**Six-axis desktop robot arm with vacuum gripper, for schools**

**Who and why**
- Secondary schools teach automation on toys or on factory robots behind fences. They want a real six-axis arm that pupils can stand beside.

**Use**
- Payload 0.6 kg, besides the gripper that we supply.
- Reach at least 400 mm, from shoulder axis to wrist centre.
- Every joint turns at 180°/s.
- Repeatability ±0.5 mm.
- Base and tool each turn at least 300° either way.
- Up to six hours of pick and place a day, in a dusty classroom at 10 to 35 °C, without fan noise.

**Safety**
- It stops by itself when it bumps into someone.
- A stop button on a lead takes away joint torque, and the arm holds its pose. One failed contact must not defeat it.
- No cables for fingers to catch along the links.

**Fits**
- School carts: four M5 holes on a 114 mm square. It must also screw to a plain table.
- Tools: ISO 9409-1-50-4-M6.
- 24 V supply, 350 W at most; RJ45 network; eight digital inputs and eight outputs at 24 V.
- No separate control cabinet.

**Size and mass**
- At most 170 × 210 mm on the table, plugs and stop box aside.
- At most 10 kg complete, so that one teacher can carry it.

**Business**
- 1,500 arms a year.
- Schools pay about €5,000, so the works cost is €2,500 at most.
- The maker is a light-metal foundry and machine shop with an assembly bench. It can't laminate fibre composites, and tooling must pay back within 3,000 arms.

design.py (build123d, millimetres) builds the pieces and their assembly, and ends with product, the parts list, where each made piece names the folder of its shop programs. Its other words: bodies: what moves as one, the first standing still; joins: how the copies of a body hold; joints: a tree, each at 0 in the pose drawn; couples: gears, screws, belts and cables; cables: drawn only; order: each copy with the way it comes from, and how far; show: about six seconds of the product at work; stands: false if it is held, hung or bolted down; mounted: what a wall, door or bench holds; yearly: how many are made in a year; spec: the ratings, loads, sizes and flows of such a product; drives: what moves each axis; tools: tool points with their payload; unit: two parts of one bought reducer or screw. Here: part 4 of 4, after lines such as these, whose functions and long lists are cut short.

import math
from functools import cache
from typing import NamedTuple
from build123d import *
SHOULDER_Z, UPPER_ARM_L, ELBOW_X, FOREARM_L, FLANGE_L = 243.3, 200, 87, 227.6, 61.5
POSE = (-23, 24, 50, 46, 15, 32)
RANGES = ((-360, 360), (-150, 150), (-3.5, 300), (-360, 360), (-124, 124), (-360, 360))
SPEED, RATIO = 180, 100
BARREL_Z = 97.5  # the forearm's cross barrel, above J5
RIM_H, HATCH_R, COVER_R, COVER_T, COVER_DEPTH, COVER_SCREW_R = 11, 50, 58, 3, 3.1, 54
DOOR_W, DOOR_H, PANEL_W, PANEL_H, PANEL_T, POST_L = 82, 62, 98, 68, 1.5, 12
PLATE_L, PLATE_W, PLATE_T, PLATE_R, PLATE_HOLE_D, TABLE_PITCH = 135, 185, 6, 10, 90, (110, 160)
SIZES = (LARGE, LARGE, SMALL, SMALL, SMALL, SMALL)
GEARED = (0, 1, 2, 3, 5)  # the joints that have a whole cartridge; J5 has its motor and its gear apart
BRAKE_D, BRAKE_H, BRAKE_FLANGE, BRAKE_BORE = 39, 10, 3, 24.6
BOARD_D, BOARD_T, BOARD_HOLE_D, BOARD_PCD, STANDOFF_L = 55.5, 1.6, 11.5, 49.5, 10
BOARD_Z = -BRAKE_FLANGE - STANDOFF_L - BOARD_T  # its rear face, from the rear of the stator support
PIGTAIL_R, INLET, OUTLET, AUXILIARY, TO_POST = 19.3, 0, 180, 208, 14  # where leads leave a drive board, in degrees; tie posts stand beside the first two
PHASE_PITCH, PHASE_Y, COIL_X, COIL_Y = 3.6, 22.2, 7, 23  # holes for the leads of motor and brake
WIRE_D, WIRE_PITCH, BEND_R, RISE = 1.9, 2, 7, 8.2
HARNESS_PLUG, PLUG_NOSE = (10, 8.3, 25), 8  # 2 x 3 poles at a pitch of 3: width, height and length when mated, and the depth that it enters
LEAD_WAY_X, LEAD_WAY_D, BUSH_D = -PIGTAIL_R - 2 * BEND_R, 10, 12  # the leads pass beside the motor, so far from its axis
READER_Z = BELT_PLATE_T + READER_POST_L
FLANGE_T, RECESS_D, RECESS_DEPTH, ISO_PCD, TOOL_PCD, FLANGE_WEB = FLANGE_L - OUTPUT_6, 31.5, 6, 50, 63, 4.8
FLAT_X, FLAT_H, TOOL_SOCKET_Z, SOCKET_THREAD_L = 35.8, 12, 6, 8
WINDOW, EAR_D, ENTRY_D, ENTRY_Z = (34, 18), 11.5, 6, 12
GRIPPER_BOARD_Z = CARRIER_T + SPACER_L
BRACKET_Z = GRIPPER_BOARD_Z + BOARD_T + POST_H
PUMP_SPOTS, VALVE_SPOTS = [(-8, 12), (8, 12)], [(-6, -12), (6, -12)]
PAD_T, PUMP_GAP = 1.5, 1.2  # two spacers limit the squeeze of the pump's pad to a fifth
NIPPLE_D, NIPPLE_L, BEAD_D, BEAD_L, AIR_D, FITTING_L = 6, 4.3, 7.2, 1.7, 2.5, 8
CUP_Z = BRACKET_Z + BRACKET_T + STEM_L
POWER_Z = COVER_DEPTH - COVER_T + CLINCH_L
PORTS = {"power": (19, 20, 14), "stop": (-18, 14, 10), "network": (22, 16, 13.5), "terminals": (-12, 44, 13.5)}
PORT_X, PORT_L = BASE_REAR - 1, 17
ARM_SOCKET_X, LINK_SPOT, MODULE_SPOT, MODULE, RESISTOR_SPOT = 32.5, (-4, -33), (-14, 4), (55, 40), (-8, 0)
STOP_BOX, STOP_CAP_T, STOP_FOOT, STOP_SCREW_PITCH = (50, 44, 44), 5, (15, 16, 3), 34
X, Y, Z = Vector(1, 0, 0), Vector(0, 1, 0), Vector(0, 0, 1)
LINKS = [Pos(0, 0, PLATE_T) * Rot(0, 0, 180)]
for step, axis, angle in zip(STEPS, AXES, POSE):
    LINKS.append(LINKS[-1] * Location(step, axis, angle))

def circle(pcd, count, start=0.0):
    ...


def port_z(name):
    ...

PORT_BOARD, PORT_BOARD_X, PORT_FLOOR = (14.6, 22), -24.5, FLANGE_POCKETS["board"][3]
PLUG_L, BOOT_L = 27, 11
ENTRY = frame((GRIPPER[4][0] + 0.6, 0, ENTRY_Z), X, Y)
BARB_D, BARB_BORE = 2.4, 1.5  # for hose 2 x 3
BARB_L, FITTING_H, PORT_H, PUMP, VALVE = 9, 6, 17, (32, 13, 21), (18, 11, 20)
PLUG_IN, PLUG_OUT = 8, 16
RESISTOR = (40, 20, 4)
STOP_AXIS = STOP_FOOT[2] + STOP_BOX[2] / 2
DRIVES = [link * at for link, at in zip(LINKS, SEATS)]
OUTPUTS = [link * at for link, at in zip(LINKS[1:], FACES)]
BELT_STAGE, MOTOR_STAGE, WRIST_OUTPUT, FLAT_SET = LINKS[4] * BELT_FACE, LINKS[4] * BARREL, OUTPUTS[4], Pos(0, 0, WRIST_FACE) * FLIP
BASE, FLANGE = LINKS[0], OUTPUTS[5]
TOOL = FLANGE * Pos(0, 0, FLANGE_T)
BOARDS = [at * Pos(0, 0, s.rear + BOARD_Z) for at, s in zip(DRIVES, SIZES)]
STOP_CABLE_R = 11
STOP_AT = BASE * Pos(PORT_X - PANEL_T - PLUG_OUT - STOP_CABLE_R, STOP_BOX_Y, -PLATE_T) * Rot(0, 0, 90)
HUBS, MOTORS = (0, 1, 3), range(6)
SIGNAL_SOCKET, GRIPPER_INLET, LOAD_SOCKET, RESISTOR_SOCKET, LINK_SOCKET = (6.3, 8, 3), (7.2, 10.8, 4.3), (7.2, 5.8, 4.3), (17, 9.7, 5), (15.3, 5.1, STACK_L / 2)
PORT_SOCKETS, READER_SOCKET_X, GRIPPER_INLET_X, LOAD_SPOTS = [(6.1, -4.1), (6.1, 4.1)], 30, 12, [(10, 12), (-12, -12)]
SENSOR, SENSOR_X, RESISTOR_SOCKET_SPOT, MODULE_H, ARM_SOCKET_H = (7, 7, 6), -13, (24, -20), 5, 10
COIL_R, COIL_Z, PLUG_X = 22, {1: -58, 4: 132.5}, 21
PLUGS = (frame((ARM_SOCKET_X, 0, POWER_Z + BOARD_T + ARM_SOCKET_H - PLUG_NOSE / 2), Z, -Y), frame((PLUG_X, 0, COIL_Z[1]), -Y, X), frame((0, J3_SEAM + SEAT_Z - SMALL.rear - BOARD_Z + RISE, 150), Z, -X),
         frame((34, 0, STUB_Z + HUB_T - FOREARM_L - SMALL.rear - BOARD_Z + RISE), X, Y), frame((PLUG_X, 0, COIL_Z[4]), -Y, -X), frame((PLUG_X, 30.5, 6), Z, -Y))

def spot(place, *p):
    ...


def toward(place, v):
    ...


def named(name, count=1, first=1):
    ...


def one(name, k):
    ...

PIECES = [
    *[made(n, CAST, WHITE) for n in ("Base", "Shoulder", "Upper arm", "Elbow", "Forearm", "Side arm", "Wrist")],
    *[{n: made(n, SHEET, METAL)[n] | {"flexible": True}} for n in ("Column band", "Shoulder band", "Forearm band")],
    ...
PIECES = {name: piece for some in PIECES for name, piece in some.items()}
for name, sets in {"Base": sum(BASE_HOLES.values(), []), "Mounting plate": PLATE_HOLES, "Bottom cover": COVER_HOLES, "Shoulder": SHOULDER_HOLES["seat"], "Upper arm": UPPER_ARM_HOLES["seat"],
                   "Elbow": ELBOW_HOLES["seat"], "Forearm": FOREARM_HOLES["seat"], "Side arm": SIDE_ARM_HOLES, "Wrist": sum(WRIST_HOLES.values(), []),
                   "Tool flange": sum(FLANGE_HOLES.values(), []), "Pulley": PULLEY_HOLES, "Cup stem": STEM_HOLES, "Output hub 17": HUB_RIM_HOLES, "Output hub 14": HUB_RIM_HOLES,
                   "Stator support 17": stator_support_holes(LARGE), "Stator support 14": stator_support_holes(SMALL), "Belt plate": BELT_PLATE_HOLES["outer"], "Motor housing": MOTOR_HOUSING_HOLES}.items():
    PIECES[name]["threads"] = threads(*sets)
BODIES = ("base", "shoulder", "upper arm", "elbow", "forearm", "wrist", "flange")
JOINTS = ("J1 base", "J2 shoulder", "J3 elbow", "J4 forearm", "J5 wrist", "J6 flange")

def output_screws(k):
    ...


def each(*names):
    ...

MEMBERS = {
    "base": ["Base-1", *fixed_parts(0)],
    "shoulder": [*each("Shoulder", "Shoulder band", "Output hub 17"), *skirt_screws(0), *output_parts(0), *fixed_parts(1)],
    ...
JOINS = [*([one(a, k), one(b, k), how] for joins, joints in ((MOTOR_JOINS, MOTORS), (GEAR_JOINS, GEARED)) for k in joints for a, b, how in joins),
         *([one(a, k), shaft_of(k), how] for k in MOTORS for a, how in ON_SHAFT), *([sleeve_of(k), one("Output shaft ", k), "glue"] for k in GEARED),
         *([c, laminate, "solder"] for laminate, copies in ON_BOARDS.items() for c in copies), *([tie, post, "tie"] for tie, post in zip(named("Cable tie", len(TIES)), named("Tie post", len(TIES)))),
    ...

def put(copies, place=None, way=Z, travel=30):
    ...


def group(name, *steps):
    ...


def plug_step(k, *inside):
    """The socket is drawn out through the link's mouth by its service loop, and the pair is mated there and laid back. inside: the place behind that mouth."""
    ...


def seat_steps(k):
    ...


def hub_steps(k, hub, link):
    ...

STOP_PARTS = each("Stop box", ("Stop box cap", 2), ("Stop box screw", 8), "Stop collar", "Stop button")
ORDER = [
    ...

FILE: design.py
    group("gripper frame", put("Gripper bracket-1"), put("Cup stem-1", TOOL), put("Cross fitting-1", TOOL, -Z), put("Pump pad-1", TOOL, -Z), put(named("Pump spacer", 2), TOOL, -Z),
          put(each("Vacuum pump", "Release valve"), TOOL, -Z), put(named("Pump screw", 4), TOOL), put(named("Gripper post", 2), TOOL, -Z), put(named("Post nut", 2), TOOL),
          put("@gripper board", TOOL, -Z), put(named("Spacer", 2), TOOL, -Z), put("@gripper carrier", TOOL, -Z), put(named("Carrier screw", 2), TOOL, -Z)),  # leads and hoses go on while it is open
    group("cap", put("Elbow cap-1"), put("Cap ring-1") | {"in_place": "opened"}),
    group("gripper", put("Gripper housing-1"), put("Grommet-1", TOOL, X), put("@gripper frame", TOOL, -Z, 70), put(named("Housing screw", 2), TOOL, -Z, 60), put("Suction cup-1", TOOL)),
    put("Mounting plate-1"), put(named("Table screw", 4), BASE), put("@base", BASE), put(named("Lock washer", 4), BASE, Z, 80), put(named("Foot screw", 4), BASE, Z, 85),
    *hub_steps(0, "Output hub 17-1", "Shoulder-1"), plug_step(1, 0, 0, 0), *seat_steps(1), *hub_steps(1, "Output hub 17-2", "Upper arm-1"), plug_step(2, 0, 105, UPPER_ARM_L), *seat_steps(2),
    put("Elbow-1", OUTPUTS[2]), put("Elbow screw ring-1", OUTPUTS[2], Z, 90), put(output_screws(2), OUTPUTS[2], Z, 90), put("@cap", OUTPUTS[2]), plug_step(3, ELBOW_X, 0, 0), *seat_steps(3),
    *hub_steps(3, "Output hub 14-1", "Forearm-1"), plug_step(4, 0, 0, BARREL_Z), put("@wrist", BELT_STAGE, Z, 100), put(named("Plate screw", 6), BELT_STAGE), put("Belt-1", BELT_STAGE),
    put("Pulley flange-1", BELT_STAGE), put(named("Pulley flange screw", 3), BELT_STAGE),  # a spring scale now draws the motor away from the wrist with 40 N, and the motor screws are tightened
    put("Side arm-1", BELT_STAGE, Z, 45), put(named("Side arm screw", 2), BELT_STAGE, -Z, 95),
    plug_step(5, 0, 0, 6), *seat_steps(5), put("@flange", FLANGE), put(output_screws(5), FLANGE),
    *(put(c) | {"in_place": "opened"} for c in each("Column band", "Shoulder band", "Forearm band")),
    put("@gripper", TOOL), put(named("Tool screw", 2), TOOL, Z, 60), put(each("Tool plug nut", "Tool plug"), FLANGE, X), put(each("Power plug", "Stop plug", "Network plug"), BASE, -X), put(STOP_PARTS, BASE),
]


# ---- Cables and hoses. Those inside are. The leads of a drive are soldered to its board and tied to posts; the outlet's is threaded with bare contacts, and gets its socket on the bench
def way(*runs, r=BEND_R, shift=Vector()):
    """Points and directions along a line whose corners are rounded to r. A run is a body, a place and corners. shift, given in the first place, turns with each bend, like a wire in its bundle."""
    bodies, p = zip(*[(body, Vector(spot(place, *corner))) for body, place, corners in runs for corner in corners])
    legs, shift = [(b - a).normalized() for a, b in zip(p, p[1:])], Vector(toward(runs[0][1], shift))
    marks = [(bodies[0], p[0] + shift, legs[0])]
    for body, corner, a, b in zip(bodies[1:], p[1:], legs, legs[1:]):
        cut, before, shift = r * math.tan(math.radians(a.get_angle(b)) / 2), shift, shift.rotate(Axis((0, 0, 0), a.cross(b)), a.get_angle(b))
        marks += [(body, corner - a * cut + before, a), (body, corner + b * cut + shift, b)]
    marks.append((bodies[-1], p[-1] + shift, legs[-1]))
    return [[body, spot(Pos(), *at), toward(Pos(), leg)] for (body, at, leg), after in zip(marks, [*marks[1:], None]) if not after or (after[1] - at).length > 1]


def curve(body, place, *marks):
    return [[body, spot(place, *at), toward(place, Vector(leg).normalized())] for at, leg in marks]


def cable(d, finish, through):
    return {"d": d, "finish": finish + " rubber", "through": through}


def pigtail(k, angle, *spots):
    """A lead that rises from the rear of drive board k, and passes over these spots of it."""
    start = circle(2 * PIGTAIL_R, 1, angle)[0]
    return BODIES[k], BOARDS[k], [(*start, 0), *((*p, -RISE) for p in (start, *spots))]


def bundle(angle, *runs):
    """Three wires that lie in a triangle; at the board the grey one is nearest the axis."""
    return [cable(WIRE_D, colour, way(*runs, shift=Vector(p))) for colour, p in zip(("grey", "red", "black"), circle(2 * WIRE_PITCH / math.sqrt(3), 3, angle + 180))]


def plug_end(k, side):
    return spot(PLUGS[k], 0, 0, side * HARNESS_PLUG[2] / 2)


def coil(z):
    return [(0, 0, z), (0, -16, z), (-COIL_R, -16, z), (-COIL_R, COIL_R, z), (PLUG_X, COIL_R, z)]


LEAD_X, LEAD_Z, READER_LEAD_Y = BARREL_Z + LEAD_WAY_X, READER_Z + BOARD_T + 2.7, -3.3  # the harness passes over the encoder board, and that board's lead runs beside it
ARM_Y, WRIST_LOOP = PLUGS[2].position.Y, PLUGS[5].position
# In each link: from the drive's board to its plug, and from the drive before it to the socket. The loose turns take the joint's twist, and let the socket reach out of the link's mouth
TO_PLUG = ([(ARM_SOCKET_X, -38, 64), (ARM_SOCKET_X, -38, 43), (ARM_SOCKET_X, 0, 43)], [(0, -29, -44), (PLUG_X, -21, COIL_Z[1])], [], [],
           [(0, -24, BARREL_Z + PIGTAIL_R), (PLUG_X, -22, COIL_Z[4])], [(PIGTAIL_R, 16, 32.8), (WRIST_LOOP.X, WRIST_LOOP.Y, 26)])
TO_SOCKET = ([], coil(COIL_Z[1]), [(0, 112, 0), (0, 112, 105), (24, 112, 105), (24, ARM_Y, 65), (0, ARM_Y, 65)], [(0, 0, 0), (0, 0, -20), (-24, 0, -20), (-24, 0, 22), (2, 0, 22), (12, 0, PLUGS[3].position.Z)],
             coil(COIL_Z[4]), [(0, WRIST_LOOP.Y, 0), (0, WRIST_LOOP.Y, -14.5), (WRIST_LOOP.X, WRIST_LOOP.Y, -14.5)])


def inlet_lead(k):
    body, place, corners = pigtail(k, INLET)
    return bundle(INLET, (body, place, corners[:1] if k == 4 else corners), (body, LINKS[k], [*TO_PLUG[k], plug_end(k, 1)]))


def outlet_lead(k):
    """It runs through the hollow shaft; that of J5 first passes its motor and the belt."""
    start = [pigtail(k, OUTLET, (0, 0))] if k in GEARED else [pigtail(k, OUTLET, (LEAD_WAY_X, 0)), ("forearm", BELT_STAGE, [(LEAD_X, 0, LEAD_Z), (0, 0, LEAD_Z)])]
    return bundle(OUTLET, *start, (BODIES[k + 1], LINKS[k + 1], [*TO_SOCKET[k + 1], plug_end(k + 1, -1)]))


def motor_leads(k):
    """They are soldered into the drive's board."""
    s, run = SIZES[k], lambda *points: curve(BODIES[k], DRIVES[k], *((p, -Z) for p in points))
    flange, top, y = s.rear - BRAKE_FLANGE, s.rear + BOARD_Z + BOARD_T, s.stator_d / 2 - 1.4
    return [*(cable(1.4, colour, run((1.5 * n, y, s.stator_z - s.stack), (1.5 * n, y, flange), (PHASE_PITCH * n, PHASE_Y, top))) for n, colour in ((-1, "orange"), (0, "white"), (1, "violet"))),
            *(cable(1, "yellow", run((x, COIL_Y, flange), (x, COIL_Y, top))) for x in (-COIL_X, COIL_X))]


def rear_run(name, d, r, lean=20):
    """It leaves its plug in an arc of radius r, over three times its diameter, and comes down on the table in a second arc."""
    x, y, z, floor = PORT_X - PANEL_T - PLUG_OUT, PORTS[name][0], port_z(name) + PORTS[name][2] / 2, d / 2 - PLATE_T
    s, c = math.sin(math.radians(lean)), math.cos(math.radians(lean))
    landing = y - r * s - c * (z - r * c - floor) / (1 - s)
    return curve("base", BASE, ((x, y, z), -X), ((x - r, y - r * s, z - r * c), (0, -s, -c)), ((x - r, landing, floor), -Y))


def rear_cable(name, d, r, end):
    return cable(d, "black", rear_run(name, d, r) + curve("base", BASE, ((PORT_X - PANEL_T - PLUG_OUT - r, end, d / 2 - PLATE_T), -Y)))


CHANNEL_Y, CHANNEL_Z, PORT_MOUTH = 1.3, PORT_FLOOR - BOARD_T - SIGNAL_SOCKET[2] / 2, PORT_BOARD_X + PORT_SOCKETS[0][0] + SIGNAL_SOCKET[0] / 2
BOARD_TOP, BARB_Z, PORT_Z, ENTRY_X = GRIPPER_BOARD_Z + BOARD_T, BRACKET_Z - FITTING_H + 1, BRACKET_Z - PORT_H - 2.5, ENTRY.position.X
READER_MOUTH = (READER_SOCKET_X + SIGNAL_SOCKET[0] / 2, READER_LEAD_Y, READER_Z - SIGNAL_SOCKET[2] / 2)


def hose(side, y, end):
    """It turns back in a half circle beyond the pump's end."""
    x, r = PUMP[0] / 2 + 1, math.hypot(y, PORT_Z - BARB_Z) / 2
    return cable(3, "white", curve("flange", TOOL, ((side * BARB_L, 0, BARB_Z), X * side), ((side * x, 0, BARB_Z), X * side), ((side * (x + r), y / 2, (BARB_Z + PORT_Z) / 2), (0, y, PORT_Z - BARB_Z)),
                                   ((side * x, y, PORT_Z), X * -side), ((side * end, y, PORT_Z), X * -side)))


def load_leads(socket, x, z):
    """From the underside of pump or valve, at x and z, round into its socket."""
    mouth, height = socket[0] - math.copysign(LOAD_SOCKET[0] / 2, socket[0]), BOARD_TOP + LOAD_SOCKET[2] / 2
    return [cable(1, colour, way(("flange", TOOL, [(x, y, z), (x, y, height), (mouth, y, height)]), r=4)) for colour, y in (("red", socket[1] - 0.6), ("black", socket[1] + 0.6))]


def resistor_lead(colour, side):
    (x, y), pitch, z = RESISTOR_SOCKET_SPOT, 3, POWER_Z - RESISTOR_SOCKET[2] / 2
    start = RESISTOR_SPOT[0] - side * pitch / 2
    return cable(1.6, colour, curve("base", BASE, ((start, -RESISTOR[1] / 2, COVER_DEPTH + 2), -Y), ((x - RESISTOR_SOCKET[0] / 2, y - side * pitch / 2, z), X)))


# Rails
#   24 V in:   outside supply, 14.66 A at most -> power plug -> power socket -> 15 A fuse on the power board, against a wrong supply.
#   24 V arm:  from 24 V in through the two stop relays in series and an electronic breaker, which starts softly and trips at 12 A -> arm connector -> red and black wires (1.3 mm2)
#              from drive board to drive board.
#   24 V safe: 1.1 A, from 24 V in through a fuse of its own and both contacts of the stop button -> coils of the relays, and a core of the grey lead to each drive.
#   24 V user: 2 A, from 24 V in through a fuse of its own -> link connector -> terminals, and their eight protected outputs.
#   5 V:       step-down converter on the power board, 2 A, ahead of the relays -> link connector -> controller board and computer module.
#   5 V, 3.3 V: a step-down converter and a regulator on each drive board, 0.1 A, for its angle sensors, and for its controller and RS-485 transceiver.
#   24 V tool: 0.5 A, through a fuse on the J6 drive board -> tool lead -> port board -> tool socket -> gripper board.
# Loads and inputs
#   Motors J1, J2 (7 A, 13 A peak) and J3 to J6 (2.7 A, 7 A peak): the three-phase bridge of their own drive board, by the orange, white and violet leads.
#   Brakes (24 V, 0.17 A): between 24 V safe and a switch on the same board, by the two yellow leads.
#   Encoders: a nonius chip on each side of a drive board faces its own ring; the chip of the wrist's ring is on the encoder board, by a grey lead. Angles go to the controller by
#              the RS-485 pair in the grey lead, which serves the drives only.
#   Stop button: two normally closed contacts in series, by the stop plug. With 24 V safe gone the brakes set, every gate driver is shut off and the relays drop, whatever the arm feeds
#              back. The controller reads the button and the relays' force-guided contacts, can drop the relays itself, and won't close them on a welded one.
#   Braking resistor: a chopper on the power board, by its two leads. There is no fan.
#   Tool port: two switched outputs and two inputs, plain or analogue, from the J6 drive board. Pump (0.13 A) and valve (0.04 A) hang on the outputs, and the pressure sensor on an input.
#              Poles 1 to 6, the same at the port board's outlet, the tool socket and the gripper board: 24 V, ground, output 2 (valve), output 1 (pump), input 1 (sensor), input 2.
#   Holes AUX1 to AUX4 of a drive board: at J6 inputs 1 and 2, then outputs 1 and 2; at J5 select, clock, angle and MOSI of the encoder board.
CABLES = [
    *(wire for k in MOTORS for wire in inlet_lead(k) + motor_leads(k)), *(wire for k in MOTORS[:-1] for wire in outlet_lead(k)),
    cable(2, "grey", way(pigtail(4, AUXILIARY, (LEAD_WAY_X, READER_LEAD_Y)), ("forearm", BELT_STAGE, [(LEAD_X, *READER_MOUTH[1:]), READER_MOUTH]))),
    cable(2, "grey", way(pigtail(5, AUXILIARY, (-17, 17), (10, 19), (0, 0)), ("flange", FLANGE, [(0, CHANNEL_Y, CHANNEL_Z), (PORT_MOUTH, CHANNEL_Y, CHANNEL_Z)]), r=6.5)),
    cable(2, "grey", curve("flange", FLANGE, ((PORT_MOUTH, -CHANNEL_Y, CHANNEL_Z), X), ((16, -CHANNEL_Y, CHANNEL_Z), X), ((FLAT_X - SOCKET_THREAD_L, 0, TOOL_SOCKET_Z), X))),
    cable(4, "black", curve("flange", FLANGE, ((FLAT_X + PLUG_L, -BOOT_L, TOOL_SOCKET_Z), -Y), ((64, -28, 21), (0.1, 0, 1)), ((63, -15, 36), (-0.15, 1, 0.1)),
                            ((52, 0, FLANGE_T + ENTRY_Z + 4), (-1, 0.15, -0.55)), ((ENTRY_X + 3, 0, FLANGE_T + ENTRY_Z), -X), ((GRIPPER_INLET_X + GRIPPER_INLET[0] / 2, 0, FLANGE_T + ENTRY_Z), -X))),
    *load_leads(LOAD_SPOTS[0], -12, BRACKET_Z - PUMP_GAP - 17.7), *load_leads(LOAD_SPOTS[1], 6, BRACKET_Z - VALVE[2]),
    hose(1, PUMP_SPOTS[0][1], PUMP[0] / 2), hose(-1, VALVE_SPOTS[0][1], VALVE[0] / 2),
    cable(3, "white", way(("flange", TOOL, [(0, 0, BRACKET_Z - FITTING_H - 7), *((x, 0, BOARD_TOP + SENSOR[2] / 2) for x in (0, SENSOR_X + SENSOR[0] / 2))]), r=9.5)),
    resistor_lead("red", 1), resistor_lead("black", -1), rear_cable("network", 4, 20.5, -45), rear_cable("power", 4.5, 15.5, -50),
    cable(3.5, "black", rear_run("stop", 3.5, STOP_CABLE_R) + curve("base", STOP_AT, ((STOP_BOX[0] / 2 + STOP_CAP_T + 50, 0, 1.75), -X), ((STOP_BOX[0] / 2 + STOP_CAP_T, 0, STOP_AXIS), -X))),
]


def hinge(name, on, moves, place, **more):
    return {"name": name, "type": "hinge", "on": on, "moves": moves, "at": spot(place, 0, 0, 0), "axis": toward(place, Z), **more}


def move(seconds, *angles):
    """To these angles, counted from the arm's zero."""
    return {"move": {j: a - p for j, a, p in zip(JOINTS, angles, POSE)}, "seconds": seconds}


TORQUES = ((24, 45), (24, 45), (10, 25), (10, 25), (5.4, 19), (10, 25))  # within the ratings of gear and motor; at the motor's peak the belt of J5 pulls 25 N

product = {
    "name": "Six-axis desktop cobot with vacuum gripper",
    "yearly": 1500,
    "pieces": PIECES,
    "bodies": MEMBERS,
    "joins": JOINS,
    "joints": [*(hinge(JOINTS[k], BODIES[k], BODIES[k + 1], BELT_STAGE if k == 4 else DRIVES[k], range=[end - POSE[k] for end in RANGES[k]]) for k in range(6)),
               hinge("J5 pulley", "forearm", "wrist pulley", BELT_STAGE),
               *(hinge(f"J{k + 1} rotor", BODIES[k], f"rotor {k + 1}", DRIVES[k]) for k in MOTORS)],
    "couples": [*({"follows": f"J{k + 1} rotor", "drive": JOINTS[k], "ratio": -RATIO, "between": [one("Wave generator ", k), one("Flexspline ", k)], "unit": True} for k in GEARED),
                {"follows": "J5 pulley", "drive": JOINTS[4], "ratio": -RATIO, "between": ["Flat wave generator-1", "Flat flexspline-1"], "unit": True},
                {"follows": "J5 rotor", "drive": "J5 pulley", "between": ["Pulley-1", "Wrist pulley-1"], "belt": "Belt-1"}],
    "drives": [{"joint": JOINTS[k], "by": [one("Stator ", k), one("Rotor ", k)], "rated": rated, "peak": peak, "speed": SPEED, "brake": True} for k, (rated, peak) in enumerate(TORQUES)],
    "tools": [{"on": "Tool flange-1", "at": spot(TOOL, 0, 0, 0), "payload_kg": 0.6}],
    "cables": CABLES,
    "order": ORDER,
    "show": [move(1.2, -40, 35, 50, 0, 15, 0), move(0.7, -40, 58, 62, 0, 4, 0), move(0.8, -40, 20, 65, 0, 45, -180), move(2, 50, 20, 65, 0, 45, 180),
             move(0.8, 50, 58, 62, 0, 4, 180), move(0.9, 30, 10, 100, -60, -40, 120), move(1.2, *POSE)],
    "stands": False,
    "mounted": each("Mounting plate", ("Table screw", 4)),
    "spec": {"grams": 8000 + 250 + 300 + 150,
             "volts": 24, "watts": 350, "flows": [{"of": "air", "bar": -0.45, "in": spot(TOOL, 0, 0, CUP_Z + NIPPLE_L - 2), "out": spot(TOOL, BARB_L - 2, 0, BARB_Z), "bore": BARB_BORE - 0.1}],
             "mates": [["Tool flange-1", "PCD 50"], ["Base-1", "holes 114"]]},
}
